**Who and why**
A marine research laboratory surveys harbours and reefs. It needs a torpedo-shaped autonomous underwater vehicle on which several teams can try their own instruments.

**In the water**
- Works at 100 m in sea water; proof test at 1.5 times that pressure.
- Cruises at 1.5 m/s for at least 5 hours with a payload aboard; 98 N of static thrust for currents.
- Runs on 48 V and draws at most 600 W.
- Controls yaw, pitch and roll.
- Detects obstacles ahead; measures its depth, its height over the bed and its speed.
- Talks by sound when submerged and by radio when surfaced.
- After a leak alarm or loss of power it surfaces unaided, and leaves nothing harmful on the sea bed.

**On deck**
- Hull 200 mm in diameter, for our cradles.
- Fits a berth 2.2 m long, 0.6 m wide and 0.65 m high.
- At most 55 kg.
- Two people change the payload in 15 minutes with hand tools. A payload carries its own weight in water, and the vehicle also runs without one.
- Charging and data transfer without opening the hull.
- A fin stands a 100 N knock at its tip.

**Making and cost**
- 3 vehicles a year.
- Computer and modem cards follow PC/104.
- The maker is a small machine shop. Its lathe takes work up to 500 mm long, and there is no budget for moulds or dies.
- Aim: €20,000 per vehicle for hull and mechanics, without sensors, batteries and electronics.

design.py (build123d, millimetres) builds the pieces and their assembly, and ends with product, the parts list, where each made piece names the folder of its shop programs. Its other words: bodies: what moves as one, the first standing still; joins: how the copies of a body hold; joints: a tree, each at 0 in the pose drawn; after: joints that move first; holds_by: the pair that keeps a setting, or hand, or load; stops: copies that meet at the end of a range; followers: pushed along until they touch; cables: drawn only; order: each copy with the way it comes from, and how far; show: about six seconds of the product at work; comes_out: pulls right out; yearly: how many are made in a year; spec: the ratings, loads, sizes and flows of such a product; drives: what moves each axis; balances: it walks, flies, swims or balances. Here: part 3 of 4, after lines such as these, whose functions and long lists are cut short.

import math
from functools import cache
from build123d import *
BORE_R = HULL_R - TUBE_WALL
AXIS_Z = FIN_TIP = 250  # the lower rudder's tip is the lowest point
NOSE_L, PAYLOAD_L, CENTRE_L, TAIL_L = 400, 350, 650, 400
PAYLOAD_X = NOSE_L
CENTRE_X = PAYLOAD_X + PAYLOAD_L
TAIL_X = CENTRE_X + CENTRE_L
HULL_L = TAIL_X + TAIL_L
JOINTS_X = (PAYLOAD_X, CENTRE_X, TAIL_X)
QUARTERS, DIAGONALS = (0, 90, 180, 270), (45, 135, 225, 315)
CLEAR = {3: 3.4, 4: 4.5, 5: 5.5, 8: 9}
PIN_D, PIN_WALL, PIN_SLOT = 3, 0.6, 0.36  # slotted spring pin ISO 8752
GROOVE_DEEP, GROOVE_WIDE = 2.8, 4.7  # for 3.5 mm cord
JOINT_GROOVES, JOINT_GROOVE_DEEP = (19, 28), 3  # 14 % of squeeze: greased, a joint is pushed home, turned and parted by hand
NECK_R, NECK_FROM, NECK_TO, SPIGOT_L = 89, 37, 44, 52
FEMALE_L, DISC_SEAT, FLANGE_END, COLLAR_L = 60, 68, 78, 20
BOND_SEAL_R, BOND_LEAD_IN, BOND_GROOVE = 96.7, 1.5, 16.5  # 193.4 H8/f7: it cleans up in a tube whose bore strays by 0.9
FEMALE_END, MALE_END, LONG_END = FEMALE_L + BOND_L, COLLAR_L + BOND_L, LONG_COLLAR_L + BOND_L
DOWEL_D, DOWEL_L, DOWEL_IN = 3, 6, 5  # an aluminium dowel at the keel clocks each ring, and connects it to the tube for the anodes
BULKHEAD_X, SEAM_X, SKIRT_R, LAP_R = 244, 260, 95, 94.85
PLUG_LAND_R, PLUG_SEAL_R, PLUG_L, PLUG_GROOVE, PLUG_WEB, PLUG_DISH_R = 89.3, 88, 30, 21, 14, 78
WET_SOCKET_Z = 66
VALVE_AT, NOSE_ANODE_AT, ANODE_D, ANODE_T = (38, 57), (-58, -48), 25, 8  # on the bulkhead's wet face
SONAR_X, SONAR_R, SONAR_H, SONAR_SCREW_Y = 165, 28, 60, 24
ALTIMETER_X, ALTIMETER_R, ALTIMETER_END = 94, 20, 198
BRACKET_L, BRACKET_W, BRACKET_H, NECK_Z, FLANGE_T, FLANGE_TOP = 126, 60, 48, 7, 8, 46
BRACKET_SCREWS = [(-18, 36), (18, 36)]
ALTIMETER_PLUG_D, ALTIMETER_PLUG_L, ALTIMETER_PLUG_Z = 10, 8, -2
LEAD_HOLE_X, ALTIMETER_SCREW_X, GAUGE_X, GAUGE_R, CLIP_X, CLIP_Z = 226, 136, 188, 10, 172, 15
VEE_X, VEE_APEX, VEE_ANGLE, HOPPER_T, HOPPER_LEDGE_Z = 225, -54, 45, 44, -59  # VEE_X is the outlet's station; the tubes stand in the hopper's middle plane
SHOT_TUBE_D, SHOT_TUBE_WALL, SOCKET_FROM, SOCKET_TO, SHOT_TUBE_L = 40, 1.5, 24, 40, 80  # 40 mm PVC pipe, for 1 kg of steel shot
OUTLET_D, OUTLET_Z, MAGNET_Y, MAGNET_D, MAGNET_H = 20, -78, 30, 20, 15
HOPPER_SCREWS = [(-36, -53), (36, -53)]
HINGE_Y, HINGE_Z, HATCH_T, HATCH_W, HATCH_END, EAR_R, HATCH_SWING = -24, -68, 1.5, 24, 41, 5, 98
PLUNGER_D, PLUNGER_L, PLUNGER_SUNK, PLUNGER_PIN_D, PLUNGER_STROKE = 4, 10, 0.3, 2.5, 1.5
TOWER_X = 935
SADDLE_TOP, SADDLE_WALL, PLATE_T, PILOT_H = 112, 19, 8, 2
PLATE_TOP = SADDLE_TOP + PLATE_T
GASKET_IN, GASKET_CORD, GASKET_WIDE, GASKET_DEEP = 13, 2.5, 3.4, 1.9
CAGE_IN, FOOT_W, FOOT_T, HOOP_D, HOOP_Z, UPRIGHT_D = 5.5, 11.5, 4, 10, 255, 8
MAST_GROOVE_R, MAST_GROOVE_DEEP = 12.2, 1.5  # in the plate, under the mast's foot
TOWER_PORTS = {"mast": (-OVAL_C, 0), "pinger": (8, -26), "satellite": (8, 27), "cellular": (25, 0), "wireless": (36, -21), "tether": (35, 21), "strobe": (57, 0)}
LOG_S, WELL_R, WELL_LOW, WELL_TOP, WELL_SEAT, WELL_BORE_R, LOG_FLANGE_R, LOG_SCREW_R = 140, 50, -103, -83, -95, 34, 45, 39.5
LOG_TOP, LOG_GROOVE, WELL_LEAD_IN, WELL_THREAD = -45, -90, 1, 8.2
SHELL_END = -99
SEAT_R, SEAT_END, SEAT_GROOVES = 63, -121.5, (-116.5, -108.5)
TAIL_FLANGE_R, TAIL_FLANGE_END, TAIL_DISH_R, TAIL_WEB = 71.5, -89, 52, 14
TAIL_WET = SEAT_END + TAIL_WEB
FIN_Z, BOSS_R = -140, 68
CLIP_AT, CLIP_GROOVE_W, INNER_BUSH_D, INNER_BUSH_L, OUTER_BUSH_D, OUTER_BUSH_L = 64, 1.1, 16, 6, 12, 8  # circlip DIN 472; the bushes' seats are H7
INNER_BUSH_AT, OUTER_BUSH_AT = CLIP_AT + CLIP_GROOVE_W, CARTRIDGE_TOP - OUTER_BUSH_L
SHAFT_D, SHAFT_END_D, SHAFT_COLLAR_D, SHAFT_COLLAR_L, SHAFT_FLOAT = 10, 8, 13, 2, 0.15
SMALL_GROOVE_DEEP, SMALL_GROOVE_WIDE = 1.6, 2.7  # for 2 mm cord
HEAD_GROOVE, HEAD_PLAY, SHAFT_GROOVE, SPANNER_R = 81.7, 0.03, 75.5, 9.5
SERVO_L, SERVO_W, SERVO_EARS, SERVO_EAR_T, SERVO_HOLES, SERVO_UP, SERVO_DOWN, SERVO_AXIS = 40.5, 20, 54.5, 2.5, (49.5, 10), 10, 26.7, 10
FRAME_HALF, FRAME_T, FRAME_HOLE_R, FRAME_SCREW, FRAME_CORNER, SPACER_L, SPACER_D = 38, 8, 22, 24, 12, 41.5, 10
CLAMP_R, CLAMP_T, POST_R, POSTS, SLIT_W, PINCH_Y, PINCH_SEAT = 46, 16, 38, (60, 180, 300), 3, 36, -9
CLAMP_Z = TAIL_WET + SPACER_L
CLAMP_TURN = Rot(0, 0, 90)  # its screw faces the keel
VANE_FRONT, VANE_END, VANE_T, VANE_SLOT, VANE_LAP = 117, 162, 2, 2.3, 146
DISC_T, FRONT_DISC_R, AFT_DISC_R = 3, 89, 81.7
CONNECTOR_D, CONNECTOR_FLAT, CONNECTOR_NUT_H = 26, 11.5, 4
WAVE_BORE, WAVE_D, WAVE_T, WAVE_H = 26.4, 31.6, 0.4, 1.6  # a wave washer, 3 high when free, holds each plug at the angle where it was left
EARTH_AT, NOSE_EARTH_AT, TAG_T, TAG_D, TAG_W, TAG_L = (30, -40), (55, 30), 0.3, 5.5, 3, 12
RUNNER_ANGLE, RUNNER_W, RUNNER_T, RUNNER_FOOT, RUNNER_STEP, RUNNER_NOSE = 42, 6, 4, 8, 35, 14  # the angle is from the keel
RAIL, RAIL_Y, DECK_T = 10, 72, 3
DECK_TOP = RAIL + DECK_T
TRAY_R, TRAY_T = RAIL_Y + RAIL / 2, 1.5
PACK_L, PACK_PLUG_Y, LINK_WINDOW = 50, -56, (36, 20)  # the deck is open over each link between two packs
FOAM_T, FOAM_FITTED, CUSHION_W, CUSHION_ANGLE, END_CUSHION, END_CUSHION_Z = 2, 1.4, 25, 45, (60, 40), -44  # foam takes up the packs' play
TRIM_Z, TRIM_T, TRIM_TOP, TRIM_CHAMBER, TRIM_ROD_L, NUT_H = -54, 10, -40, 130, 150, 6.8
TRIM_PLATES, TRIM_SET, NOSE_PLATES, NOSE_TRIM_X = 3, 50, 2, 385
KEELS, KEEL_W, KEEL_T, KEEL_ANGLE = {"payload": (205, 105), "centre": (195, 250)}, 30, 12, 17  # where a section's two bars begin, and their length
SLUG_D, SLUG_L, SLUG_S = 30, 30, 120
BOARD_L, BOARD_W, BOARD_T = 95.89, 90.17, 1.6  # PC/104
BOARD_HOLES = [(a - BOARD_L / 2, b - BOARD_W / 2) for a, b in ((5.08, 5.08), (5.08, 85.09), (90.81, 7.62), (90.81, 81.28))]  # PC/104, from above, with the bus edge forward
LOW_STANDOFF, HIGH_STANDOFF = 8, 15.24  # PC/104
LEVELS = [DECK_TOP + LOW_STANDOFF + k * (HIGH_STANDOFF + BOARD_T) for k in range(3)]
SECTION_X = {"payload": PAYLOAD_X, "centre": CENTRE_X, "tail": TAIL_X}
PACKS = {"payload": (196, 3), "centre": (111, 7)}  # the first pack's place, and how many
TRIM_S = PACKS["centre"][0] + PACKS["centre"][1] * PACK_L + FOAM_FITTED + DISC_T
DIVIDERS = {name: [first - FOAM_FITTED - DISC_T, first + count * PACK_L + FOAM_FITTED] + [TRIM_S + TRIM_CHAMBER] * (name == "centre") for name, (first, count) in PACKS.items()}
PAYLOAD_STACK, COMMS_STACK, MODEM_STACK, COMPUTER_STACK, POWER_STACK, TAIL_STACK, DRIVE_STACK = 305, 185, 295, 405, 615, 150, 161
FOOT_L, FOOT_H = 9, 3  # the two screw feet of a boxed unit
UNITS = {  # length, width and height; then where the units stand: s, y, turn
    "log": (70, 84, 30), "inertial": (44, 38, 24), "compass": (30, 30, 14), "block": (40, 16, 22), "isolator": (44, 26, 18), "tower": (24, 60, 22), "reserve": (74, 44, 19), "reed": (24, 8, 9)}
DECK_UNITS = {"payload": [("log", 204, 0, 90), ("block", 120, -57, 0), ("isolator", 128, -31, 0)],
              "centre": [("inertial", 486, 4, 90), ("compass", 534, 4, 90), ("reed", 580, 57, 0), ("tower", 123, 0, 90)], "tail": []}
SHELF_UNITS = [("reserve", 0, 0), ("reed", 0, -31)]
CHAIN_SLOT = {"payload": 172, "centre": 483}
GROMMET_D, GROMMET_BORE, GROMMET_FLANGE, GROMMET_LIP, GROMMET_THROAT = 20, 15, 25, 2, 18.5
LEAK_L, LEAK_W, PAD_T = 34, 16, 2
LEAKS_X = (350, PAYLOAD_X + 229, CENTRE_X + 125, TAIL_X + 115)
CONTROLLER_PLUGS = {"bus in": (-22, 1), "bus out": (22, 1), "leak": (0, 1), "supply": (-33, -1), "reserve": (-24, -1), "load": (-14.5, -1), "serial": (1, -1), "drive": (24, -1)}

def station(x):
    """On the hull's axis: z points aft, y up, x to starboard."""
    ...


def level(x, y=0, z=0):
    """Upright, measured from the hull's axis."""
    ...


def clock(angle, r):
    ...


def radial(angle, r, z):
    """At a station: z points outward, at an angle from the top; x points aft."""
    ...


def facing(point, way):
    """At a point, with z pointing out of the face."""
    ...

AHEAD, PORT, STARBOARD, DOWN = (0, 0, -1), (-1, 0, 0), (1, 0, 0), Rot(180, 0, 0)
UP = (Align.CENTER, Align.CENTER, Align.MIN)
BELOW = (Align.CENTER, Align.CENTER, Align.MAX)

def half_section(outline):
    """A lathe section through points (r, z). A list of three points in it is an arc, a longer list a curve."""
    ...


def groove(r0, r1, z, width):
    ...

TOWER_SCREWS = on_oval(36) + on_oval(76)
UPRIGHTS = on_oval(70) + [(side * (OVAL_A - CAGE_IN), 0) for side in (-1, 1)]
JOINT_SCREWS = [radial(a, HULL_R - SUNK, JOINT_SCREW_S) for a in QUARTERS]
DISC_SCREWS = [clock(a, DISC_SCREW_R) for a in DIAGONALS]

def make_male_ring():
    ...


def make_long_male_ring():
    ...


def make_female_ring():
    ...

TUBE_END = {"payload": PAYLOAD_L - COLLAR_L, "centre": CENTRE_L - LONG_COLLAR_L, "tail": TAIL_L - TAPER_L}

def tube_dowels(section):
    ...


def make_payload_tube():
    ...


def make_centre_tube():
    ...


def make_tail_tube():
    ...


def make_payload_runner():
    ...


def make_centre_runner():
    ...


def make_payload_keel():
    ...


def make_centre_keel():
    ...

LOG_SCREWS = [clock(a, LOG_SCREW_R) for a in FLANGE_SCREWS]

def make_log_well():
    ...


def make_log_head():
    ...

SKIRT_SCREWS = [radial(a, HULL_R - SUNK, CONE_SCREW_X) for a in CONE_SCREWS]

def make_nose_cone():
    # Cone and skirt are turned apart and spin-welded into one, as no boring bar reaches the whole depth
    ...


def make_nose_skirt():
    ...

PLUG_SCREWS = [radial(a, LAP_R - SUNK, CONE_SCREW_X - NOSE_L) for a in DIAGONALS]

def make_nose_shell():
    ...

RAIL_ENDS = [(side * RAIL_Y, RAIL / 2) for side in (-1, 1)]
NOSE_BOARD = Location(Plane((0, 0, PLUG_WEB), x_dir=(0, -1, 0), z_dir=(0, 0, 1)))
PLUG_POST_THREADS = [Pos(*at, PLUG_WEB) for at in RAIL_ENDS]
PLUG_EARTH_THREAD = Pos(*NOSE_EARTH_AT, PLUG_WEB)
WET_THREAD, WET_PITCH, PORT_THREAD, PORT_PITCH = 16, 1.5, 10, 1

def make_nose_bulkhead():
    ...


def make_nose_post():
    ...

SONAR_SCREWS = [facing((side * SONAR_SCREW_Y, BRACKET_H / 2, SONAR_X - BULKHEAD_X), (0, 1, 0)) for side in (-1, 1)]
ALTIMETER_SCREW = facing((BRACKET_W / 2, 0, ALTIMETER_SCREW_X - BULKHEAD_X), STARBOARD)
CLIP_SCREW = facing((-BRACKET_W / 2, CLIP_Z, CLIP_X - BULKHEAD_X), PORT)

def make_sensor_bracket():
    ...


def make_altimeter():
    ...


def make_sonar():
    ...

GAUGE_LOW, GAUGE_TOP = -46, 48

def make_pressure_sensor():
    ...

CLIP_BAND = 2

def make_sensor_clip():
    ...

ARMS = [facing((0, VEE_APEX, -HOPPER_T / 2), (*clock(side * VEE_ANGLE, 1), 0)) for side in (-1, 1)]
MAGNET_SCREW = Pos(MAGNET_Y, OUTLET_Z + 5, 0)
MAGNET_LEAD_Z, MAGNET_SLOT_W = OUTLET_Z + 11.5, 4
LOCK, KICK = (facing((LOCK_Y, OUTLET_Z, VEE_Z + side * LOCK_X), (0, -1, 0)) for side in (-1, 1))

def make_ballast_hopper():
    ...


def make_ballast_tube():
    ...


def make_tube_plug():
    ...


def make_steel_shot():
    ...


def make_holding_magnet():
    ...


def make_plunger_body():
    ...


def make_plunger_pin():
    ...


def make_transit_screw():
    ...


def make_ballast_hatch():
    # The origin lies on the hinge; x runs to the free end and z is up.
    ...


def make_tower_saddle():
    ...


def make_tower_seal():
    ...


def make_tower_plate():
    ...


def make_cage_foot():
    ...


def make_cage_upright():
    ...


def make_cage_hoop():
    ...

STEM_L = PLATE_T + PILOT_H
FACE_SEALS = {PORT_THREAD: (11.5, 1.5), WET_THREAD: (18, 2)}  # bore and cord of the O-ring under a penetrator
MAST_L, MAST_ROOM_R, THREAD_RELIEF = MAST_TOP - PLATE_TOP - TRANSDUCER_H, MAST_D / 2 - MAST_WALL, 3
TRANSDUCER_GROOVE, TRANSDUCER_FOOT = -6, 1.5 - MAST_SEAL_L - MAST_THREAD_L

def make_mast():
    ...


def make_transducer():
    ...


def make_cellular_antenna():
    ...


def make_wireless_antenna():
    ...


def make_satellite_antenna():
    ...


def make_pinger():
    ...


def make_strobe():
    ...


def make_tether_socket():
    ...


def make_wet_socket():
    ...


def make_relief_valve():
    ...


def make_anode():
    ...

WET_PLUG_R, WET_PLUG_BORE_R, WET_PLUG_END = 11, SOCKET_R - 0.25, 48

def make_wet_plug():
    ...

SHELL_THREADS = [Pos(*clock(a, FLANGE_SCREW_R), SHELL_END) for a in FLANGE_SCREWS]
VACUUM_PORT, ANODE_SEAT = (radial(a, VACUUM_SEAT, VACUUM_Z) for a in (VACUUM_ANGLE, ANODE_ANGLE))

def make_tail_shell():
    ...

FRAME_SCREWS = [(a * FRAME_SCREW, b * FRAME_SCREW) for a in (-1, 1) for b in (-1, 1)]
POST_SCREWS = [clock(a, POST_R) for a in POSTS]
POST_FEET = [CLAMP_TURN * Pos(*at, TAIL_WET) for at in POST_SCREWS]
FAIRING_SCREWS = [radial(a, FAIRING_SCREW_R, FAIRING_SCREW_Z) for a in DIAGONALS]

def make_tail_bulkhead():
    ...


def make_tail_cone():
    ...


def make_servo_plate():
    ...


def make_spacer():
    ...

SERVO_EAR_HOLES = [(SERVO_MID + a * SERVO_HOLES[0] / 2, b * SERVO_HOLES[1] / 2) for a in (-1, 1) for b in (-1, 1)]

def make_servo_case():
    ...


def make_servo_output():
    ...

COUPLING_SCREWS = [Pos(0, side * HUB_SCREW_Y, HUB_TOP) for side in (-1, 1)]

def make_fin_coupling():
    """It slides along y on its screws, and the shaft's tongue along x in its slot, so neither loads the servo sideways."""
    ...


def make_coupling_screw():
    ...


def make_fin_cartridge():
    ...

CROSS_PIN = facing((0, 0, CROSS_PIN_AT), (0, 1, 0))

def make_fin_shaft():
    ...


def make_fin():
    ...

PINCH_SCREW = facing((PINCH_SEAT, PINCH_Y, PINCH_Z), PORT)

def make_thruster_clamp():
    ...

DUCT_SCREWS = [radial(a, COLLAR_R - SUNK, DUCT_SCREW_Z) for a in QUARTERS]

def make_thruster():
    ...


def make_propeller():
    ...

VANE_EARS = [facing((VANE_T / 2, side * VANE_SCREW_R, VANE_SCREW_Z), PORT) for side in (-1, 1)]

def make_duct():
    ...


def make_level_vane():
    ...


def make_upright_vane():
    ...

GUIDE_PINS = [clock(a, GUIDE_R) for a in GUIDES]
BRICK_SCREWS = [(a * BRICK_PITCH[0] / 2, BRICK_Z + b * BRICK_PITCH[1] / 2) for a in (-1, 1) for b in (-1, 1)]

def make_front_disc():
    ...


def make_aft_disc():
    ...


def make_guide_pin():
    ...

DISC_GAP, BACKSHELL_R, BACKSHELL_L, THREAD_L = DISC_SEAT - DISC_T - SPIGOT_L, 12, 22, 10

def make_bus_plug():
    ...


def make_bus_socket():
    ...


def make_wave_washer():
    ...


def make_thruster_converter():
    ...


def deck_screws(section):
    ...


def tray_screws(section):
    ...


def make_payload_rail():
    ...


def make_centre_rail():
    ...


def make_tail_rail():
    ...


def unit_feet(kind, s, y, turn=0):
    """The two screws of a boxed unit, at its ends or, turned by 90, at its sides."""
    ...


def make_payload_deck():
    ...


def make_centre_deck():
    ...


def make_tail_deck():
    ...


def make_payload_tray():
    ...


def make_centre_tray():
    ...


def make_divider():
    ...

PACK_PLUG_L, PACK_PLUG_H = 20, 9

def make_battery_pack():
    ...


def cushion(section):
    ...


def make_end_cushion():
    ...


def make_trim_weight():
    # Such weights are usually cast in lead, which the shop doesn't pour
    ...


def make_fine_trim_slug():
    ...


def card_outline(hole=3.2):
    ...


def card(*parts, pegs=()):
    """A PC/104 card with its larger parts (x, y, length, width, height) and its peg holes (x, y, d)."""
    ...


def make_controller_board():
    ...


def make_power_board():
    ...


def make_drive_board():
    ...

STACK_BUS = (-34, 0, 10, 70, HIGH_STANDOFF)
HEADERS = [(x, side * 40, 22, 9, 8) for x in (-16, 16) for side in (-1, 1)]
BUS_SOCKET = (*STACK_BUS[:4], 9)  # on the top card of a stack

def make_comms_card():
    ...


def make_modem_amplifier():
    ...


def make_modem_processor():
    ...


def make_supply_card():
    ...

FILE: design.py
def make_computer():
    return card(BUS_SOCKET, *[(2, y, 42, 2, 11) for y in range(-20, 21, 5)], (2, 0, 42, 42, 4), (39, 0, 16, 62, 6))


def make_ethernet_switch():
    return card(STACK_BUS, (0, 0, 20, 20, 3), (28, 16, 12, 26, 6), (28, -16, 12, 26, 6), *HEADERS)


SHELF_THREADS = [at for unit in SHELF_UNITS for at in unit_feet(*unit)]


def make_reserve_shelf():
    with BuildPart() as shelf:
        with BuildSketch() as flat:
            add(card_outline(CLEAR[3]))
            fillet(flat.wires().sort_by(SortBy.LENGTH)[-1].vertices(), 3)
            with Locations(*SHELF_THREADS):
                Circle(1.5, mode=Mode.SUBTRACT)
        extrude(amount=DECK_T)
    return shelf.part


def boxed(kind, turn=0):
    length, width, height = UNITS[kind]
    with BuildPart() as unit:
        Box(length, width, height, align=UP)
        fillet(unit.edges().filter_by(Axis.Z), 2)
        with BuildSketch():
            SlotOverall(UNITS[kind][turn // 90] + 2 * FOOT_L, 7.8, rotation=turn)
            with Locations(*unit_feet(kind, 0, 0, turn)):
                Circle(CLEAR[3] / 2, mode=Mode.SUBTRACT)
        extrude(amount=FOOT_H)
    return unit.part


def make_leak_sensor():
    with BuildPart() as board:
        Box(LEAK_L, LEAK_W, BOARD_T, align=UP)
    return board.part


def make_sensor_pad():
    with BuildPart() as pad:  # z = 0 is the hull's floor
        Box(LEAK_L - 12, LEAK_W - 2, PAD_T, align=UP)
        with Locations((0, 0, BORE_R)):
            Cylinder(BORE_R, LEAK_L, rotation=(0, 90, 0), mode=Mode.INTERSECT)
    return pad.part


# ================================================================ standard parts
KEY = {3: 2.5, 4: 3, 5: 4}


def socket(across, top, depth):
    with BuildSketch(Plane.XY.offset(top), mode=Mode.PRIVATE) as hexagon:
        RegularPolygon(across / 2, 6, major_radius=False)
    extrude(hexagon.sketch, -depth, mode=Mode.SUBTRACT)


def shank(d, length):
    return [(0, -length), (0.38 * d, -length), (d / 2, 0.12 * d - length)]


@cache
def cap_screw(d, length):
    head = {3: 2.75, 4: 3.5, 5: 4.25}[d]
    with BuildPart() as screw:
        revolve(half_section([*shank(d, length), (d / 2, 0), (head, 0), (head, 0.9 * d), (0.9 * head, d), (0, d)]), Axis.Z)
        socket(KEY[d], d, 0.55 * d)
    return screw.part


@cache
def sunk_screw(d, length):
    with BuildPart() as screw:
        revolve(half_section([*shank(d, length), (d / 2, -0.62 * d), (1.12 * d, 0), (0, 0)]), Axis.Z)
        socket(KEY[d] - 0.5, 0, 0.44 * d)
    return screw.part


@cache
def button_screw(d, length):
    with BuildPart() as screw:
        revolve(half_section([*shank(d, length), (d / 2, 0), (0.95 * d, 0), [(0.95 * d, 0.08 * d), (0.7 * d, 0.37 * d), (0.39 * d, 0.55 * d)], (0, 0.55 * d)]), Axis.Z)
        socket(KEY[d] - 0.5, 0.55 * d, 0.35 * d)
    return screw.part


@cache
def set_screw(d, length):
    with BuildPart() as screw:
        revolve(half_section([*shank(d, length), (d / 2, 0), (0, 0)]), Axis.Z)
        socket(d / 2, 0, 0.39 * length)
    return screw.part


@cache
def spring_pin(length):
    with BuildPart() as pin:
        Cylinder(PIN_D / 2, length, align=UP)
        chamfer(pin.edges().filter_by(GeomType.CIRCLE), PIN_WALL / 2)
        Hole(PIN_D / 2 - PIN_WALL)
        Box(PIN_D, PIN_SLOT, length, align=(Align.MIN, Align.CENTER, Align.MIN), mode=Mode.SUBTRACT)
    return pin.part


@cache
def o_ring(bore, cord):
    with BuildPart() as ring:
        Torus((bore + cord) / 2, cord / 2)
    return ring.part


@cache
def nut(d, across, height):
    with BuildPart() as piece:
        with BuildSketch():
            RegularPolygon(across / 2, 6, major_radius=False)
            Circle(d / 2, mode=Mode.SUBTRACT)
        extrude(amount=height)
    return piece.part


@cache
def ring(bore, outside, width):
    with BuildPart() as piece:
        revolve(groove(bore / 2, outside / 2, 0, width), Axis.Z)
    return piece.part


@cache
def standoff(length):
    with BuildPart() as post:
        with BuildSketch():
            RegularPolygon(2.75, 6, major_radius=False, rotation=30)
        extrude(amount=length)
        Cylinder(1.5, 6, align=BELOW)
        with Locations((0, 0, length)):
            Hole(1.5, 6)
    return post.part


def make_trim_rod():
    with BuildPart() as rod:
        Cylinder(4, TRIM_ROD_L, align=BELOW)
        chamfer(rod.edges().group_by(Axis.Z)[0], 0.6)
    return rod.part


@cache
def insert(d, length):
    with BuildPart() as sleeve:
        Cylinder(d / 2 + 0.5, length, align=BELOW)
        Hole(d / 2)
    return sleeve.part


def make_ring_dowel():
    with BuildPart() as dowel:
        Cylinder(DOWEL_D / 2, DOWEL_L, align=UP)
        chamfer(dowel.edges().filter_by(GeomType.CIRCLE), DOWEL_D / 10)
    return dowel.part


def make_earth_tag():
    with BuildPart() as tag:  # its tail runs along x
        with BuildSketch():
            Circle(TAG_D / 2)
            with Locations((TAG_L / 2, 0)):
                SlotOverall(TAG_L, TAG_W)
            Circle(1.6, mode=Mode.SUBTRACT)
            with Locations((TAG_L - TAG_W / 2, 0)):
                Circle(0.7, mode=Mode.SUBTRACT)
        extrude(amount=TAG_T)
    return tag.part


def make_circlip():
    with BuildPart() as clip:
        with BuildSketch():
            Circle(8.4)
            with Locations((0, -0.4)):
                Circle(6.8, mode=Mode.SUBTRACT)
            with Locations(*[(side * 3.8, -5.4) for side in (-1, 1)]):
                Circle(1.7)
                Circle(0.85, mode=Mode.SUBTRACT)
            Rectangle(4.1, 9, align=(Align.CENTER, Align.MAX), mode=Mode.SUBTRACT)
        extrude(amount=1)
    return clip.part


def make_grommet():
    with BuildPart() as grommet:  # the deck's underside is z = 0
        revolve(groove(GROMMET_BORE / 2, GROMMET_FLANGE / 2, -GROMMET_LIP, DECK_T + 2 * GROMMET_LIP), Axis.Z)
        fillet(grommet.edges().filter_by(GeomType.CIRCLE), 0.4 * GROMMET_LIP)
        revolve(groove(GROMMET_D / 2, GROMMET_FLANGE, 0, DECK_T), Axis.Z, mode=Mode.SUBTRACT)
    return grommet.part


def make_vacuum_plug():
    with BuildPart() as plug:
        revolve(half_section([(0, -8), (4.3, -8), (5, -7.3), (5, 0), (7, 0), (7, 2.5), (6.5, 3), (0, 3)]), Axis.Z)
        socket(5, 3, 5)
    return plug.part


# ================================================================ where each copy stands
BOW, BULKHEAD, STERN, TOWER = station(0), station(BULKHEAD_X), station(HULL_L), level(TOWER_X)
FINS = [STERN * radial(a, 0, FIN_Z) for a in QUARTERS]
FIN_NAMES = ("upper rudder", "starboard elevator", "lower rudder", "port elevator")
SERVOS = [fin * Pos(0, 0, FRAME_HALF) for fin in FINS]
FRONT_FACES = [station(x + DISC_SEAT - DISC_T) for x in JOINTS_X]
AFT_FACES = [station(x + SPIGOT_L) for x in JOINTS_X]
PLUGS, SOCKETS = AFT_FACES, [face * Rot(0, 180, 0) for face in FRONT_FACES]
WET_SOCKETS = [BULKHEAD * facing((0, WET_SOCKET_Z, 0), AHEAD), STERN * Pos(0, 0, TAIL_WET)]
VALVE, ANODES = BULKHEAD * facing((*VALVE_AT, 0), AHEAD), [BULKHEAD * facing((*NOSE_ANODE_AT, 0), AHEAD), STERN * ANODE_SEAT]
CONVERTER = FRONT_FACES[2] * Pos(0, 0, DISC_T)
EARTH_TAGS = [at * Rot(0, 0, 90) for at in (BULKHEAD * PLUG_EARTH_THREAD, *[face * Pos(*EARTH_AT, DISC_T) for face in FRONT_FACES])]
LOG = level(PAYLOAD_X + LOG_S)
PORTS = {name: TOWER * Pos(*at, PLATE_TOP) for name, at in TOWER_PORTS.items()}
TRANSDUCER = PORTS["mast"] * Pos(0, 0, MAST_L)
FRAME_FRONT = SEAT_END - 2 * FRAME_T - SPACER_L
GAUGE_Y = -BRACKET_W / 2 - GAUGE_R - CLIP_BAND
HINGE = Location(Plane((VEE_X, HINGE_Y, AXIS_Z + HINGE_Z), x_dir=(0, 1, 0), z_dir=(0, 0, 1)))

TRIM_ROD_ENDS = (CENTRE_X + TRIM_S - DISC_T + 0.5 + TRIM_ROD_L, TAIL_X + DISC_SEAT - 12 + TRIM_ROD_L, NOSE_L + SPIGOT_L + 9)
TRIM_X = CENTRE_X + TRIM_S + TRIM_SET
CHAMBER_END = CENTRE_X + TRIM_S + TRIM_CHAMBER


def slot(section, s, k):
    return level(SECTION_X[section] + s, 0, LEVELS[k])


def under(boards, z):
    """At the four holes of each board, z from its underside."""
    return [board * Pos(*at, z) for board in boards for at in BOARD_HOLES]


def unit_at(section, kind):
    return next(level(SECTION_X[section] + s, y, DECK_TOP) for name, s, y, turn in DECK_UNITS[section] if name == kind)


NOSE_CONTROLLER = BULKHEAD * NOSE_BOARD * Pos(0, 0, LOW_STANDOFF)
PAYLOAD_CONTROLLER, CENTRE_CONTROLLER, TAIL_CONTROLLER = slot("payload", PAYLOAD_STACK, 0), slot("centre", COMMS_STACK, 0), slot("tail", TAIL_STACK, 0)
COMMS, POWER = slot("centre", COMMS_STACK, 1), slot("centre", POWER_STACK, 0)
AMPLIFIER, MODEM, SHELF = (slot("centre", MODEM_STACK, k) for k in range(3))
SWITCH, SUPPLY, COMPUTER = (slot("centre", COMPUTER_STACK, k) for k in range(3))
DRIVE = level(TAIL_X + DRIVE_STACK, 0, RAIL - LOW_STANDOFF) * DOWN

AT = {
    # nose
    "Nose cone": [BOW], "Nose skirt": [BOW], "Cone screw": [BOW * at for at in SKIRT_SCREWS],
    "Nose shell": [station(NOSE_L)], "Bulkhead screw": [station(NOSE_L) * at for at in PLUG_SCREWS],
    "Nose bulkhead": [BULKHEAD], "Nose seal": [BULKHEAD * Pos(0, 0, PLUG_GROOVE + GROOVE_WIDE / 2)],
    "Wet socket": WET_SOCKETS, "Wet plug": WET_SOCKETS[:1], "Socket seal": [at * Pos(0, 0, 0.75) for at in (*WET_SOCKETS, VALVE)],
    "Relief valve": [VALVE], "Anode": ANODES, "Anode screw": [at * Pos(0, 0, ANODE_T) for at in ANODES],
    "Sensor bracket": [BULKHEAD], "Bracket screw": [BULKHEAD * facing((*at, -FLANGE_T), AHEAD) for at in BRACKET_SCREWS],
    "Altimeter": [BULKHEAD], "Altimeter screw": [BULKHEAD * ALTIMETER_SCREW],
    "Sonar": [Location(Plane((SONAR_X, 0, AXIS_Z - BRACKET_H / 2), x_dir=(0, 1, 0), z_dir=(0, 0, -1)))], "Sonar screw": [BULKHEAD * at for at in SONAR_SCREWS],
    "Pressure sensor": [level(GAUGE_X, GAUGE_Y)], "Sensor clip": [level(GAUGE_X, GAUGE_Y, CLIP_Z)], "Clip screw": [BULKHEAD * CLIP_SCREW * Pos(0, 0, CLIP_BAND)],
    "Ballast hopper": [BULKHEAD], "Hopper screw": [BULKHEAD * facing((*at, -HOPPER_T), AHEAD) for at in HOPPER_SCREWS],
    "Ballast tube": [BULKHEAD * arm * Pos(0, 0, SOCKET_FROM) for arm in ARMS], "Tube plug": [BULKHEAD * arm * Pos(0, 0, SOCKET_FROM + SHOT_TUBE_L) for arm in ARMS],
    "Steel shot": [BULKHEAD], "Holding magnet": [level(VEE_X, MAGNET_Y, OUTLET_Z)], "Magnet screw": [BULKHEAD * MAGNET_SCREW * Pos(0, 0, -1)],
    "Magnet insert": [BULKHEAD * MAGNET_SCREW], "Transit insert": [BULKHEAD * LOCK], "Transit screw": [BULKHEAD * LOCK * Pos(0, 0, HATCH_T)],
    "Plunger body": [BULKHEAD * KICK * Pos(0, 0, -PLUNGER_SUNK)], "Plunger pin": [BULKHEAD * KICK],
    "Ballast hatch": [HINGE], "Hinge pin": [station(VEE_X - 15) * Pos(HINGE_Y, HINGE_Z)],
    "Nose post": [BULKHEAD * at for at in PLUG_POST_THREADS], "Post stud": [BULKHEAD * at * Pos(0, 0, 8) for at in PLUG_POST_THREADS],
    # hull and couplings
    "Female ring": [station(x) for x in JOINTS_X], "Male ring": [station(CENTRE_X)], "Long male ring": [station(TAIL_X)],
    "Payload tube": [level(PAYLOAD_X)], "Centre tube": [level(CENTRE_X)], "Tail tube": [level(TAIL_X)],
    "Lap seal": [station(x + s) for name, x in SECTION_X.items() for s in (FEMALE_L + BOND_GROOVE, TUBE_END[name] - BOND_GROOVE)],
    "Ring dowel": [level(x) * at * Pos(0, 0, -DOWEL_L) for name, x in SECTION_X.items() for at in tube_dowels(name)],
    **{f"{name.title()} runner": [level(SECTION_X[name]) * Rot(side * RUNNER_ANGLE - 90, 0, 0) * Pos(0, 0, -RUNNER_W / 2) for side in (-1, 1)] for name in PACKS},
    **{f"{name.title()} keel": [level(SECTION_X[name] + s) * Rot(side * KEEL_ANGLE, 0, 0) * Pos(0, 0, KEEL_T / 2 - math.sqrt(BORE_R**2 - (KEEL_W / 2) ** 2)) for side in (-1, 1)] for name, (s, _) in KEELS.items()},
    "Joint seal": [station(x + s + GROOVE_WIDE / 2) for x in JOINTS_X for s in JOINT_GROOVES], "Joint screw": [station(x) * at for x in JOINTS_X for at in JOINT_SCREWS],
    "Log well": [LOG], "Log head": [LOG], "Log seal": [LOG * Pos(0, 0, LOG_GROOVE + SMALL_GROOVE_WIDE / 2)], "Log screw": [LOG * facing((*at, WELL_LOW + 3.2), AHEAD) for at in LOG_SCREWS],
    "Sensor pad": [level(x + 6, 0, -BORE_R) for x in LEAKS_X], "Leak sensor": [level(x, 0, PAD_T - BORE_R) for x in LEAKS_X],
    # tower
    "Tower saddle": [TOWER], "Tower plate": [TOWER], "Tower seal": [TOWER * Pos(0, 0, SADDLE_TOP - GASKET_DEEP / 2)],
    "Tower screw": [TOWER * Pos(*at, PLATE_TOP + FOOT_T) for at in TOWER_SCREWS],
    "Cage foot": [TOWER * Pos(0, 0, PLATE_TOP)], "Cage upright": [TOWER * Pos(*at, PLATE_TOP + FOOT_T) for at in UPRIGHTS], "Cage hoop": [TOWER * Pos(0, 0, HOOP_Z)],
    "Mast": [PORTS["mast"]], "Mast seal": [PORTS["mast"] * Pos(0, 0, -MAST_GROOVE_DEEP / 2)],
    "Transducer": [TRANSDUCER], "Transducer seal": [TRANSDUCER * Pos(0, 0, TRANSDUCER_GROOVE + SMALL_GROOVE_WIDE / 2)],
    "Pinger": [PORTS["pinger"]], "Strobe": [PORTS["strobe"]], "Tether socket": [PORTS["tether"]],
    "Satellite antenna": [PORTS["satellite"]], "Cellular antenna": [PORTS["cellular"]], "Wireless antenna": [PORTS["wireless"]],
    "Port seal": [at * Pos(0, 0, 0.56) for name, at in PORTS.items() if name != "mast"],
    # chassis
    "Front disc": FRONT_FACES, "Aft disc": [face * Pos(0, 0, -DISC_T) for face in AFT_FACES],
    "Disc screw": [face * facing((*at, 0), AHEAD) for face in FRONT_FACES for at in DISC_SCREWS],
    "Earth tag": EARTH_TAGS, "Earth screw": [at * Pos(0, 0, TAG_T) for at in EARTH_TAGS],
    "Guide pin": [face * Pos(*at) for face in AFT_FACES for at in GUIDE_PINS], "Guide screw": [face * facing((*at, -DISC_T), AHEAD) for face in AFT_FACES for at in GUIDE_PINS],
    "Bus plug": PLUGS, "Bus socket": SOCKETS, "Wave washer": [at * Pos(0, 0, -DISC_T - WAVE_H) for at in PLUGS],
    "Connector nut": [at * Pos(0, 0, -DISC_T - washer - CONNECTOR_NUT_H) for shells, washer in ((PLUGS, WAVE_H), (SOCKETS, 0)) for at in shells],
    "Rail screw": [face * Pos(*at) for face in AFT_FACES for at in RAIL_ENDS] + [face * facing((*at, 0), AHEAD) for face in FRONT_FACES for at in RAIL_ENDS],
    **{f"{name.title()} rail": [level(x, *at) for at in RAIL_ENDS] for name, x in SECTION_X.items()},
    **{f"{name.title()} deck": [level(x, 0, RAIL)] for name, x in SECTION_X.items()},
    **{f"{name.title()} tray": [level(SECTION_X[name])] for name in PACKS},
    "Deck screw": [level(x + s, side * RAIL_Y, DECK_TOP) for name, x in SECTION_X.items() for s in deck_screws(name) for side in (-1, 1)],
    "Tray screw": [level(SECTION_X[name] + s) * facing((0, side * (TRAY_R + TRAY_T), RAIL / 2), (0, side, 0)) for name in PACKS for s in tray_screws(name) for side in (-1, 1)],
    "Grommet": [LOG * Pos(0, 0, RAIL)], "Divider": [station(SECTION_X[name] + s) for name in PACKS for s in DIVIDERS[name]],
    "Battery pack": [station(SECTION_X[name] + first + k * PACK_L) for name, (first, count) in PACKS.items() for k in range(count)],
    **{f"{name.title()} cushion": [station(SECTION_X[name] + first + FOAM_T) * Rot(0, 0, side * CUSHION_ANGLE - 90) for side in (-1, 1)] for name, (first, count) in PACKS.items()},
    "End cushion": [station(SECTION_X[name] + s) * Pos(0, END_CUSHION_Z) for name in PACKS for s in (DIVIDERS[name][0] + DISC_T, DIVIDERS[name][1] - FOAM_T)],
    "Trim rod": [station(x) * Pos(0, TRIM_Z) for x in TRIM_ROD_ENDS],
    "Trim weight": [station(x + k * TRIM_T) for x, count in ((TRIM_X, TRIM_PLATES), (NOSE_TRIM_X, NOSE_PLATES)) for k in range(count)],
    "Fine trim slug": [station(TAIL_X + SLUG_S) * Pos(0, TRIM_Z)],
    "Trim nut": [station(x) * Pos(0, TRIM_Z) for x in (TRIM_X - NUT_H, TRIM_X + TRIM_PLATES * TRIM_T, CHAMBER_END - NUT_H, CHAMBER_END + DISC_T,
                                                       TAIL_X + SLUG_S - NUT_H, TAIL_X + SLUG_S + SLUG_L, TAIL_X + DISC_SEAT, TAIL_X + DISC_SEAT - DISC_T - NUT_H,
                                                       NOSE_TRIM_X - NUT_H, NOSE_TRIM_X + NOSE_PLATES * TRIM_T, NOSE_L + SPIGOT_L - DISC_T - NUT_H, NOSE_L + SPIGOT_L)],
    # boards and units
    "Controller board": [NOSE_CONTROLLER, PAYLOAD_CONTROLLER, CENTRE_CONTROLLER, TAIL_CONTROLLER], "Power board": [POWER], "Drive board": [DRIVE],
    "Comms card": [COMMS], "Modem amplifier": [AMPLIFIER], "Modem processor": [MODEM], "Reserve shelf": [SHELF],
    "Supply card": [SUPPLY], "Computer": [COMPUTER], "Ethernet switch": [SWITCH],
    "Low standoff": under([NOSE_CONTROLLER, PAYLOAD_CONTROLLER, CENTRE_CONTROLLER, AMPLIFIER, SWITCH, POWER, TAIL_CONTROLLER, DRIVE], -LOW_STANDOFF),
    "High standoff": under([COMMS, MODEM, SUPPLY, SHELF, COMPUTER], -HIGH_STANDOFF),
    "Board screw": under([NOSE_CONTROLLER, PAYLOAD_CONTROLLER, POWER, COMMS, COMPUTER, TAIL_CONTROLLER, DRIVE], BOARD_T), "Shelf screw": under([SHELF], DECK_T),
    "Log electronics": [unit_at("payload", "log")], "Bus block": [unit_at("payload", "block")], "Inertial unit": [unit_at("centre", "inertial")],
    "Compass": [unit_at("centre", "compass")], "Battery isolator": [unit_at("payload", "isolator")], "Tower block": [unit_at("centre", "tower")],
    "Thruster converter": [CONVERTER], "Converter screw": [FRONT_FACES[2] * facing((*at, 0), AHEAD) for at in BRICK_SCREWS],
    "Reserve battery": [SHELF * Pos(*SHELF_UNITS[0][1:], DECK_T)], "Reed switch": [SHELF * Pos(*SHELF_UNITS[1][1:], DECK_T), unit_at("centre", "reed")],
    "Unit screw": [level(SECTION_X[name] + s, y, DECK_TOP + FOOT_H) for name, units in DECK_UNITS.items() for unit in units for s, y in unit_feet(*unit)]
                  + [SHELF * Pos(*at, DECK_T + FOOT_H) for at in SHELF_THREADS],
    # tail
    "Tail shell": [STERN], "Tail bulkhead": [STERN], "Tail cone": [STERN], "Tail seal": [STERN * Pos(0, 0, z + GROOVE_WIDE / 2) for z in SEAT_GROOVES],
    "Flange screw": [STERN * at * Pos(0, 0, TAIL_FLANGE_END - SHELL_END) for at in SHELL_THREADS],
    "Fairing screw": [STERN * at for at in FAIRING_SCREWS + DUCT_SCREWS],
    "Vacuum washer": [STERN * VACUUM_PORT], "Vacuum plug": [STERN * VACUUM_PORT * Pos(0, 0, 1.5)],
    "Servo plate": [STERN * Pos(0, 0, SEAT_END - FRAME_T), STERN * Pos(0, 0, FRAME_FRONT)],
    "Spacer": [STERN * Pos(*at, FRAME_FRONT + FRAME_T) for at in FRAME_SCREWS] + [STERN * at for at in POST_FEET],
    "Frame screw": [STERN * facing((*at, FRAME_FRONT), AHEAD) for at in FRAME_SCREWS] + [STERN * CLAMP_TURN * Pos(*at, CLAMP_Z + CLAMP_T) for at in POST_SCREWS],
    "Servo case": SERVOS, "Servo output": SERVOS, "Servo screw": [servo * Pos(*at, SERVO_EAR_T) for servo in SERVOS for at in SERVO_EAR_HOLES],
    "Fin coupling": FINS, "Coupling screw": [fin * at for fin in FINS for at in COUPLING_SCREWS],
    "Fin cartridge": FINS, "Fin shaft": FINS, "Fin": FINS, "Fin pin": [fin * CROSS_PIN * Pos(0, 0, -7) for fin in FINS],
    "Inner bush": [fin * Pos(0, 0, INNER_BUSH_AT) for fin in FINS], "Outer bush": [fin * Pos(0, 0, OUTER_BUSH_AT) for fin in FINS],
    "Circlip": [fin * Pos(0, 0, CLIP_AT + 0.05) for fin in FINS],
    "Shaft seal": [fin * Pos(0, 0, SHAFT_GROOVE + SMALL_GROOVE_WIDE / 2) for fin in FINS], "Cartridge seal": [fin * Pos(0, 0, HEAD_GROOVE + SMALL_GROOVE_WIDE / 2) for fin in FINS],
    "Thruster clamp": [STERN * CLAMP_TURN], "Pinch screw": [STERN * CLAMP_TURN * PINCH_SCREW], "Thruster": [STERN], "Propeller": [STERN], "Duct": [STERN],
    "Level vane": [level(HULL_L, 0, -VANE_T / 2)], "Upright vane": [level(HULL_L) * Rot(90, 0, 0) * Pos(0, 0, -VANE_T / 2)],
    "Vane insert": [STERN * at for at in VANE_EARS], "Vane screw": [STERN * at * Pos(0, 0, VANE_T) for at in VANE_EARS],
}


def placed(name, piece):
    return [at * piece for at in AT[name]]


if __name__ == "__main__":
    assembly = Compound(children=[
        AT["Nose cone"][0] * make_nose_cone(),  # Nose cone-1
        AT["Nose skirt"][0] * make_nose_skirt(),  # Nose skirt-1
        *placed("Cone screw", sunk_screw(4, 10)),  # Cone screw
        AT["Nose shell"][0] * make_nose_shell(),  # Nose shell-1
        *placed("Bulkhead screw", sunk_screw(4, 12)),  # Bulkhead screw
        AT["Nose bulkhead"][0] * make_nose_bulkhead(),  # Nose bulkhead-1
        AT["Nose seal"][0] * o_ring(170, 3.5),  # Nose seal-1
        *placed("Wet socket", make_wet_socket()),  # Wet socket
        AT["Wet plug"][0] * make_wet_plug(),  # Wet plug-1
        *placed("Socket seal", o_ring(*FACE_SEALS[WET_THREAD])),  # Socket seal
        AT["Relief valve"][0] * make_relief_valve(),  # Relief valve-1
        *placed("Anode", make_anode()),  # Anode
        *placed("Anode screw", sunk_screw(4, 16)),  # Anode screw
        AT["Sensor bracket"][0] * make_sensor_bracket(),  # Sensor bracket-1
        *placed("Bracket screw", cap_screw(4, 16)),  # Bracket screw
        AT["Altimeter"][0] * make_altimeter(),  # Altimeter-1
        AT["Altimeter screw"][0] * set_screw(4, 10),  # Altimeter screw-1
        AT["Sonar"][0] * make_sonar(),  # Sonar-1
        *placed("Sonar screw", cap_screw(4, 55)),  # Sonar screw
        AT["Pressure sensor"][0] * make_pressure_sensor(),  # Pressure sensor-1
        AT["Sensor clip"][0] * make_sensor_clip(),  # Sensor clip-1
        AT["Clip screw"][0] * cap_screw(4, 10),  # Clip screw-1
        AT["Ballast hopper"][0] * make_ballast_hopper(),  # Ballast hopper-1
        *placed("Hopper screw", cap_screw(4, 50)),  # Hopper screw
        *placed("Ballast tube", make_ballast_tube()),  # Ballast tube
        *placed("Tube plug", make_tube_plug()),  # Tube plug
        AT["Steel shot"][0] * make_steel_shot(),  # Steel shot-1
        AT["Holding magnet"][0] * make_holding_magnet(),  # Holding magnet-1
        AT["Magnet insert"][0] * insert(3, 4),  # Magnet insert-1
        AT["Magnet screw"][0] * set_screw(3, 8),  # Magnet screw-1
        AT["Transit insert"][0] * insert(4, 6),  # Transit insert-1
        AT["Transit screw"][0] * make_transit_screw(),  # Transit screw-1
        AT["Plunger body"][0] * make_plunger_body(),  # Plunger body-1
        AT["Plunger pin"][0] * make_plunger_pin(),  # Plunger pin-1
        AT["Ballast hatch"][0] * make_ballast_hatch(),  # Ballast hatch-1
        AT["Hinge pin"][0] * spring_pin(30),  # Hinge pin-1
        *placed("Nose post", make_nose_post()),  # Nose post
        *placed("Post stud", set_screw(4, 16)),  # Post stud
        *placed("Female ring", make_female_ring()),  # Female ring
        AT["Male ring"][0] * make_male_ring(),  # Male ring-1
        AT["Long male ring"][0] * make_long_male_ring(),  # Long male ring-1
        *placed("Lap seal", o_ring(190, 2)),  # Lap seal
        AT["Payload tube"][0] * make_payload_tube(),  # Payload tube-1
        AT["Centre tube"][0] * make_centre_tube(),  # Centre tube-1
        AT["Tail tube"][0] * make_tail_tube(),  # Tail tube-1
        *placed("Ring dowel", make_ring_dowel()),  # Ring dowel
        *placed("Payload runner", make_payload_runner()),  # Payload runner
        *placed("Centre runner", make_centre_runner()),  # Centre runner
        *placed("Payload keel", make_payload_keel()),  # Payload keel
        *placed("Centre keel", make_centre_keel()),  # Centre keel
        *placed("Joint seal", o_ring(182, 3.5)),  # Joint seal
        *placed("Joint screw", sunk_screw(4, 12)),  # Joint screw
        AT["Log well"][0] * make_log_well(),  # Log well-1
        AT["Log head"][0] * make_log_head(),  # Log head-1
        AT["Log seal"][0] * o_ring(64.5, 2),  # Log seal-1
        *placed("Log screw", cap_screw(3, 12)),  # Log screw
        *placed("Sensor pad", make_sensor_pad()),  # Sensor pad
        *placed("Leak sensor", make_leak_sensor()),  # Leak sensor
        AT["Tower saddle"][0] * make_tower_saddle(),  # Tower saddle-1
        AT["Tower plate"][0] * make_tower_plate(),  # Tower plate-1
        AT["Tower seal"][0] * make_tower_seal(),  # Tower seal-1
        *placed("Tower screw", button_screw(4, 20)),  # Tower screw
        AT["Cage foot"][0] * make_cage_foot(),  # Cage foot-1
        *placed("Cage upright", make_cage_upright()),  # Cage upright
        AT["Cage hoop"][0] * make_cage_hoop(),  # Cage hoop-1
        AT["Mast"][0] * make_mast(),  # Mast-1
        AT["Mast seal"][0] * o_ring(24.5, 2),  # Mast seal-1
        AT["Transducer"][0] * make_transducer(),  # Transducer-1
        AT["Transducer seal"][0] * o_ring(59, 2),  # Transducer seal-1
        AT["Pinger"][0] * make_pinger(),  # Pinger-1
        AT["Strobe"][0] * make_strobe(),  # Strobe-1
        AT["Tether socket"][0] * make_tether_socket(),  # Tether socket-1
        AT["Satellite antenna"][0] * make_satellite_antenna(),  # Satellite antenna-1
        AT["Cellular antenna"][0] * make_cellular_antenna(),  # Cellular antenna-1
        AT["Wireless antenna"][0] * make_wireless_antenna(),  # Wireless antenna-1
        *placed("Port seal", o_ring(*FACE_SEALS[PORT_THREAD])),  # Port seal
        *placed("Front disc", make_front_disc()),  # Front disc
        *placed("Aft disc", make_aft_disc()),  # Aft disc
        *placed("Disc screw", cap_screw(3, 10)),  # Disc screw
        *placed("Earth tag", make_earth_tag()),  # Earth tag
        *placed("Earth screw", cap_screw(3, 6)),  # Earth screw
        *placed("Guide pin", make_guide_pin()),  # Guide pin
        *placed("Guide screw", cap_screw(3, 10)),  # Guide screw
        *placed("Bus plug", make_bus_plug()),  # Bus plug
        *placed("Bus socket", make_bus_socket()),  # Bus socket
        *placed("Wave washer", make_wave_washer()),  # Wave washer
        *placed("Connector nut", nut(CONNECTOR_D, 32, CONNECTOR_NUT_H)),  # Connector nut
        *placed("Rail screw", cap_screw(4, 12)),  # Rail screw
        *placed("Payload rail", make_payload_rail()),  # Payload rail
        *placed("Centre rail", make_centre_rail()),  # Centre rail
        *placed("Tail rail", make_tail_rail()),  # Tail rail
        AT["Payload deck"][0] * make_payload_deck(),  # Payload deck-1
        AT["Centre deck"][0] * make_centre_deck(),  # Centre deck-1
        AT["Tail deck"][0] * make_tail_deck(),  # Tail deck-1
        AT["Payload tray"][0] * make_payload_tray(),  # Payload tray-1
        AT["Centre tray"][0] * make_centre_tray(),  # Centre tray-1
        AT["Grommet"][0] * make_grommet(),  # Grommet-1
        *placed("Deck screw", cap_screw(3, 10)),  # Deck screw
        *placed("Tray screw", button_screw(3, 8)),  # Tray screw
        *placed("Divider", make_divider()),  # Divider
        *placed("Battery pack", make_battery_pack()),  # Battery pack
        *placed("Payload cushion", cushion("payload")),  # Payload cushion
        *placed("Centre cushion", cushion("centre")),  # Centre cushion
        *placed("End cushion", make_end_cushion()),  # End cushion
        *placed("Trim rod", make_trim_rod()),  # Trim rod
        *placed("Trim weight", make_trim_weight()),  # Trim weight
        AT["Fine trim slug"][0] * make_fine_trim_slug(),  # Fine trim slug-1
        *placed("Trim nut", nut(8, 13, NUT_H)),  # Trim nut
        *placed("Controller board", make_controller_board()),  # Controller board
        AT["Power board"][0] * make_power_board(),  # Power board-1
        AT["Drive board"][0] * make_drive_board(),  # Drive board-1
        AT["Comms card"][0] * make_comms_card(),  # Comms card-1
        AT["Modem amplifier"][0] * make_modem_amplifier(),  # Modem amplifier-1
        AT["Modem processor"][0] * make_modem_processor(),  # Modem processor-1
        AT["Reserve shelf"][0] * make_reserve_shelf(),  # Reserve shelf-1
        AT["Supply card"][0] * make_supply_card(),  # Supply card-1
        AT["Computer"][0] * make_computer(),  # Computer-1
        AT["Ethernet switch"][0] * make_ethernet_switch(),  # Ethernet switch-1
        *placed("Low standoff", standoff(LOW_STANDOFF)),  # Low standoff
        *placed("High standoff", standoff(HIGH_STANDOFF)),  # High standoff
        *placed("Board screw", cap_screw(3, 6)),  # Board screw
        *placed("Shelf screw", cap_screw(3, 8)),  # Shelf screw
        AT["Log electronics"][0] * boxed("log", 90),  # Log electronics-1
        AT["Bus block"][0] * boxed("block"),  # Bus block-1
        AT["Inertial unit"][0] * boxed("inertial", 90),  # Inertial unit-1
        AT["Compass"][0] * boxed("compass", 90),  # Compass-1
        AT["Thruster converter"][0] * make_thruster_converter(),  # Thruster converter-1
        *placed("Converter screw", cap_screw(3, 10)),  # Converter screw
        AT["Battery isolator"][0] * boxed("isolator"),  # Battery isolator-1
        AT["Tower block"][0] * boxed("tower", 90),  # Tower block-1
        AT["Reserve battery"][0] * boxed("reserve"),  # Reserve battery-1
        *placed("Reed switch", boxed("reed")),  # Reed switch
        *placed("Unit screw", cap_screw(3, 6)),  # Unit screw
        AT["Tail shell"][0] * make_tail_shell(),  # Tail shell-1
        AT["Tail bulkhead"][0] * make_tail_bulkhead(),  # Tail bulkhead-1
        AT["Tail cone"][0] * make_tail_cone(),  # Tail cone-1
        *placed("Tail seal", o_ring(120, 3.5)),  # Tail seal
        *placed("Flange screw", cap_screw(3, 16)),  # Flange screw
        *placed("Fairing screw", sunk_screw(3, 10)),  # Fairing screw
        AT["Vacuum washer"][0] * ring(10.7, 16, 1.5),  # Vacuum washer-1
        AT["Vacuum plug"][0] * make_vacuum_plug(),  # Vacuum plug-1
        *placed("Servo plate", make_servo_plate()),  # Servo plate
        *placed("Spacer", make_spacer()),  # Spacer
        *placed("Frame screw", cap_screw(4, 65)),  # Frame screw
        *placed("Servo case", make_servo_case()),  # Servo case
        *placed("Servo output", make_servo_output()),  # Servo output
        *placed("Servo screw", cap_screw(4, 10)),  # Servo screw
        *placed("Fin coupling", make_fin_coupling()),  # Fin coupling
        *placed("Coupling screw", make_coupling_screw()),  # Coupling screw
        *placed("Fin cartridge", make_fin_cartridge()),  # Fin cartridge
        *placed("Fin shaft", make_fin_shaft()),  # Fin shaft
        *placed("Fin", make_fin()),  # Fin
        *placed("Fin pin", spring_pin(14)),  # Fin pin
        *placed("Inner bush", ring(SHAFT_D, INNER_BUSH_D, INNER_BUSH_L)),  # Inner bush
        *placed("Outer bush", ring(SHAFT_D, OUTER_BUSH_D, OUTER_BUSH_L)),  # Outer bush
        *placed("Circlip", make_circlip()),  # Circlip
        *placed("Shaft seal", o_ring(9.5, 2)),  # Shaft seal
        *placed("Cartridge seal", o_ring(24.5, 2)),  # Cartridge seal
        AT["Thruster clamp"][0] * make_thruster_clamp(),  # Thruster clamp-1
        AT["Pinch screw"][0] * cap_screw(5, 25),  # Pinch screw-1
        AT["Thruster"][0] * make_thruster(),  # Thruster-1
        AT["Propeller"][0] * make_propeller(),  # Propeller-1
        AT["Duct"][0] * make_duct(),  # Duct-1
        AT["Level vane"][0] * make_level_vane(),  # Level vane-1
        AT["Upright vane"][0] * make_upright_vane(),  # Upright vane-1
        *placed("Vane insert", insert(3, 4)),  # Vane insert
        *placed("Vane screw", button_screw(3, 6)),  # Vane screw
    ])

# ================================================================ wiring
def run(d, finish, *corners):
    """A cable of the hull along straights between corners, bent at 3.2 diameters."""
    points = [Vector(p) for p in corners]
    ways = [(b - a).normalized() for a, b in zip(points, points[1:])]
    through = [(points[0], ways[0])]
    for corner, before, after in zip(points[1:], ways, ways[1:]):
        half = math.radians(before.get_angle(after)) / 2
        reach, bulge = 3.2 * d * math.tan(half), 3.2 * d * (1 / math.cos(half) - 1)
        through += [(corner - before * reach, before), (corner + (after - before).normalized() * bulge, (before + after).normalized()), (corner + after * reach, after)]
    through.append((points[-1], ways[-1]))
    return {"d": d, "finish": finish, "through": [["hull", [round(v, 2) for v in at], [round(v, 3) for v in way]] for at, way in through]}


def twin(d, *corners, hand=1):
    """The red and the black lead of a battery, side by side."""
    points, apart = [Vector(p) for p in corners], Vector(-0.55 * d * hand, 0.55 * d, 0)
    first, last = (points[1] - points[0]).normalized(), (points[-1] - points[-2]).normalized()
    shifts = [apart - first * apart.dot(first), *[apart] * (len(points) - 2), apart - last * apart.dot(last)]
    return [run(d, finish, *[p + shift * side for p, shift in zip(points, shifts)]) for side, finish in ((1, POWER_LEAD), (-1, RETURN_LEAD))]


def spot(x, y, z):
    return x, y, AXIS_Z + z


def point(frame, *at):
    return tuple((frame * Pos(*at)).position)


PLUG_H = BOARD_T + 3


def side_plug(board, along, side, lane=62):
    """A plug on a board's long edge, and the corner in the lane beside it."""
    return [point(board, along, side * BOARD_W / 2, PLUG_H), point(board, along, side * lane, PLUG_H)]


def end_plug(board, across, end, reach=14):
    return [point(board, end * BOARD_L / 2, across, PLUG_H), point(board, end * (BOARD_L / 2 + reach), across, PLUG_H)]


def controller(board, plug, lane=62):
    return side_plug(board, *CONTROLLER_PLUGS[plug], lane)


def backshell(x, y, z):
    """Out of the side of a hybrid connector, to a corner in a lane."""
    reach = BACKSHELL_R / math.hypot(y, z)
    return [spot(x, y * reach, z * reach), spot(x, y, z)]


def stem(name, drop, y=0):
    return [point(PORTS[name], 0, y, -STEM_L), point(PORTS[name], 0, y, -STEM_L - drop)]


def back(points):
    return points[::-1]


def leak_lead(x, bight, up, *onward):
    """From the floor up the starboard wall, outside the chassis; with its bight it is plugged in while the chassis is drawn out."""
    rise, floor = x - LEAK_L / 2 - 10, PAD_T + PLUG_H - BORE_R
    wall = [spot(along, *clock(a, 89)) for along, a in ((rise, 150), (rise, 130), (bight, 130), (bight, 105), (up, 105))]
    return run(2, "blue plastic", spot(x - LEAK_L / 2, 0, floor), spot(rise, 0, floor), *wall, *onward)


def pack_plugs(section):
    first, count = PACKS[section]
    return [SECTION_X[section] + first + (k + 0.5) * PACK_L for k in range(count)]


POWER_LEAD, RETURN_LEAD, SIGNAL_LEAD, EARTH_LEAD, WET_LEAD, COAX = "red plastic", "black plastic", "grey plastic", "green plastic", "black rubber", "black plastic"
SOCKET_X = [x + DISC_SEAT + 13 for x in JOINTS_X]
PLUG_X = [x + SPIGOT_L - DISC_T - 13 for x in JOINTS_X]
DECK_PLUG_Z, CHAIN_Z, GAUGE_LEAD_Z, BIGHT_S = LEVELS[0] + PLUG_H, 5, 1.8, FEMALE_END + 8
BLOCK_X, LOG_BOX_X = (AT[name][0].position.X for name in ("Bus block", "Log electronics"))


def nose_wiring():
    plug_x, dry, rise = BULKHEAD_X - 40, BULKHEAD_X + PLUG_WEB, BULKHEAD_X - HOPPER_T - 13
    return [
        run(4, WET_LEAD, spot(ALTIMETER_END + ALTIMETER_PLUG_L, 0, ALTIMETER_PLUG_Z), spot(LEAD_HOLE_X, 0, ALTIMETER_PLUG_Z), spot(LEAD_HOLE_X, 0, WET_SOCKET_Z - WET_PLUG_R)),
        run(4, WET_LEAD, spot(SONAR_X, SONAR_R + 7, -46), spot(SONAR_X, 52, -46), spot(SONAR_X, 52, 40), spot(SONAR_X, 0, WET_SOCKET_Z), spot(BULKHEAD_X - WET_PLUG_END, 0, WET_SOCKET_Z)),
        run(4, WET_LEAD, spot(GAUGE_X, GAUGE_Y, GAUGE_TOP), spot(GAUGE_X, GAUGE_Y, WET_SOCKET_Z), spot(plug_x, -WET_PLUG_R, WET_SOCKET_Z)),
        run(3, WET_LEAD, spot(VEE_X - MAGNET_D / 2, MAGNET_Y, MAGNET_LEAD_Z), spot(rise, MAGNET_Y, MAGNET_LEAD_Z), spot(rise, 44, -35), spot(rise, 44, WET_SOCKET_Z), spot(plug_x, WET_PLUG_R, WET_SOCKET_Z)),
        run(4, SIGNAL_LEAD, spot(dry, -3, WET_SOCKET_Z), spot(305, -3, WET_SOCKET_Z), spot(305, -60, 0), *back(controller(NOSE_CONTROLLER, "serial", 60))),
        run(3, POWER_LEAD, spot(dry, 3, WET_SOCKET_Z), spot(297, 3, WET_SOCKET_Z), spot(297, -58, 13), *back(controller(NOSE_CONTROLLER, "load", 58))),
        run(4, POWER_LEAD, *controller(NOSE_CONTROLLER, "supply"), *back(backshell(PLUG_X[0], -55, 30))),
        run(5, SIGNAL_LEAD, *controller(NOSE_CONTROLLER, "bus out"), *back(backshell(PLUG_X[0], 58, 0))),
        leak_lead(LEAKS_X[0], 360, 320, spot(320, *clock(73, 89)), spot(300, 58, 22), spot(290, 56, 0), *back(controller(NOSE_CONTROLLER, "leak", 56)))]


def payload_wiring():
    block_end, first = BLOCK_X + UNITS["block"][0] / 2, pack_plugs("payload")[0] - PACK_PLUG_L / 2
    slot_x, block, isolator = PAYLOAD_X + CHAIN_SLOT["payload"], AT["Bus block"][0], AT["Battery isolator"][0]
    turn = [(0, 0, -25), (0, 50, -25), (-42, 50, -20), (-42, 0, -14), (0, 0, -14)]  # lets the log's head hang out of its well to be unplugged
    link = lambda s: [point(isolator, s - 8, 2, UNITS["isolator"][2]), point(isolator, s - 8, 2, 35), point(block, s, 0, 35), point(block, s, 0, UNITS["block"][2])]
    return [
        run(7, POWER_LEAD, *backshell(SOCKET_X[0] - 4, -57, 28), spot(BLOCK_X - UNITS["block"][0] / 2, -57, 28)),
        run(7, POWER_LEAD, spot(block_end, -59, 31), spot(block_end + 30, -59, 31), spot(block_end + 80, -66, 36), *back(backshell(PLUG_X[1], -66, 36))),
        *twin(3.5, spot(first, PACK_PLUG_Y, CHAIN_Z), spot(slot_x + 14, PACK_PLUG_Y, CHAIN_Z), spot(slot_x - 8, PACK_PLUG_Y, 24), point(isolator, 36, 0, 11), point(isolator, UNITS["isolator"][0] / 2, 0, 11), hand=-1),
        *twin(3.5, *link(-8)), run(1.3, SIGNAL_LEAD, *link(2)),
        run(3, POWER_LEAD, point(block, 12, 3, UNITS["block"][2]), point(block, 12, 3, 37), point(block, 100, 3, 37), *back(controller(PAYLOAD_CONTROLLER, "supply", 57))),
        run(5, SIGNAL_LEAD, *backshell(SOCKET_X[0], 62, DECK_PLUG_Z), *back(controller(PAYLOAD_CONTROLLER, "bus in"))),
        run(5, SIGNAL_LEAD, *controller(PAYLOAD_CONTROLLER, "bus out"), *back(backshell(PLUG_X[1], 62, DECK_PLUG_Z))),
        run(1.3, SIGNAL_LEAD, spot(first, PACK_PLUG_Y, GAUGE_LEAD_Z), spot(slot_x + 10, PACK_PLUG_Y, GAUGE_LEAD_Z), spot(slot_x - 12, PACK_PLUG_Y, 17), spot(slot_x - 24, -46.5, 22),
            *back(backshell(SOCKET_X[0] + 5, -46.5, 22))),
        run(6, COAX, point(LOG, 0, 0, LOG_TOP), *[point(LOG, *at) for at in turn], point(LOG, 0, 0, 32), spot(LOG_BOX_X - UNITS["log"][0] / 2, 0, 32)),
        run(3, SIGNAL_LEAD, spot(LOG_BOX_X + UNITS["log"][0] / 2, -30, 38), spot(LOG_BOX_X + 48, -30, 38), spot(LOG_BOX_X + 62, -56, 38), *back(controller(PAYLOAD_CONTROLLER, "serial", 56))),
        leak_lead(LEAKS_X[1], PAYLOAD_X + BIGHT_S, PAYLOAD_X + PAYLOAD_STACK, *back(controller(PAYLOAD_CONTROLLER, "leak", 85)))]
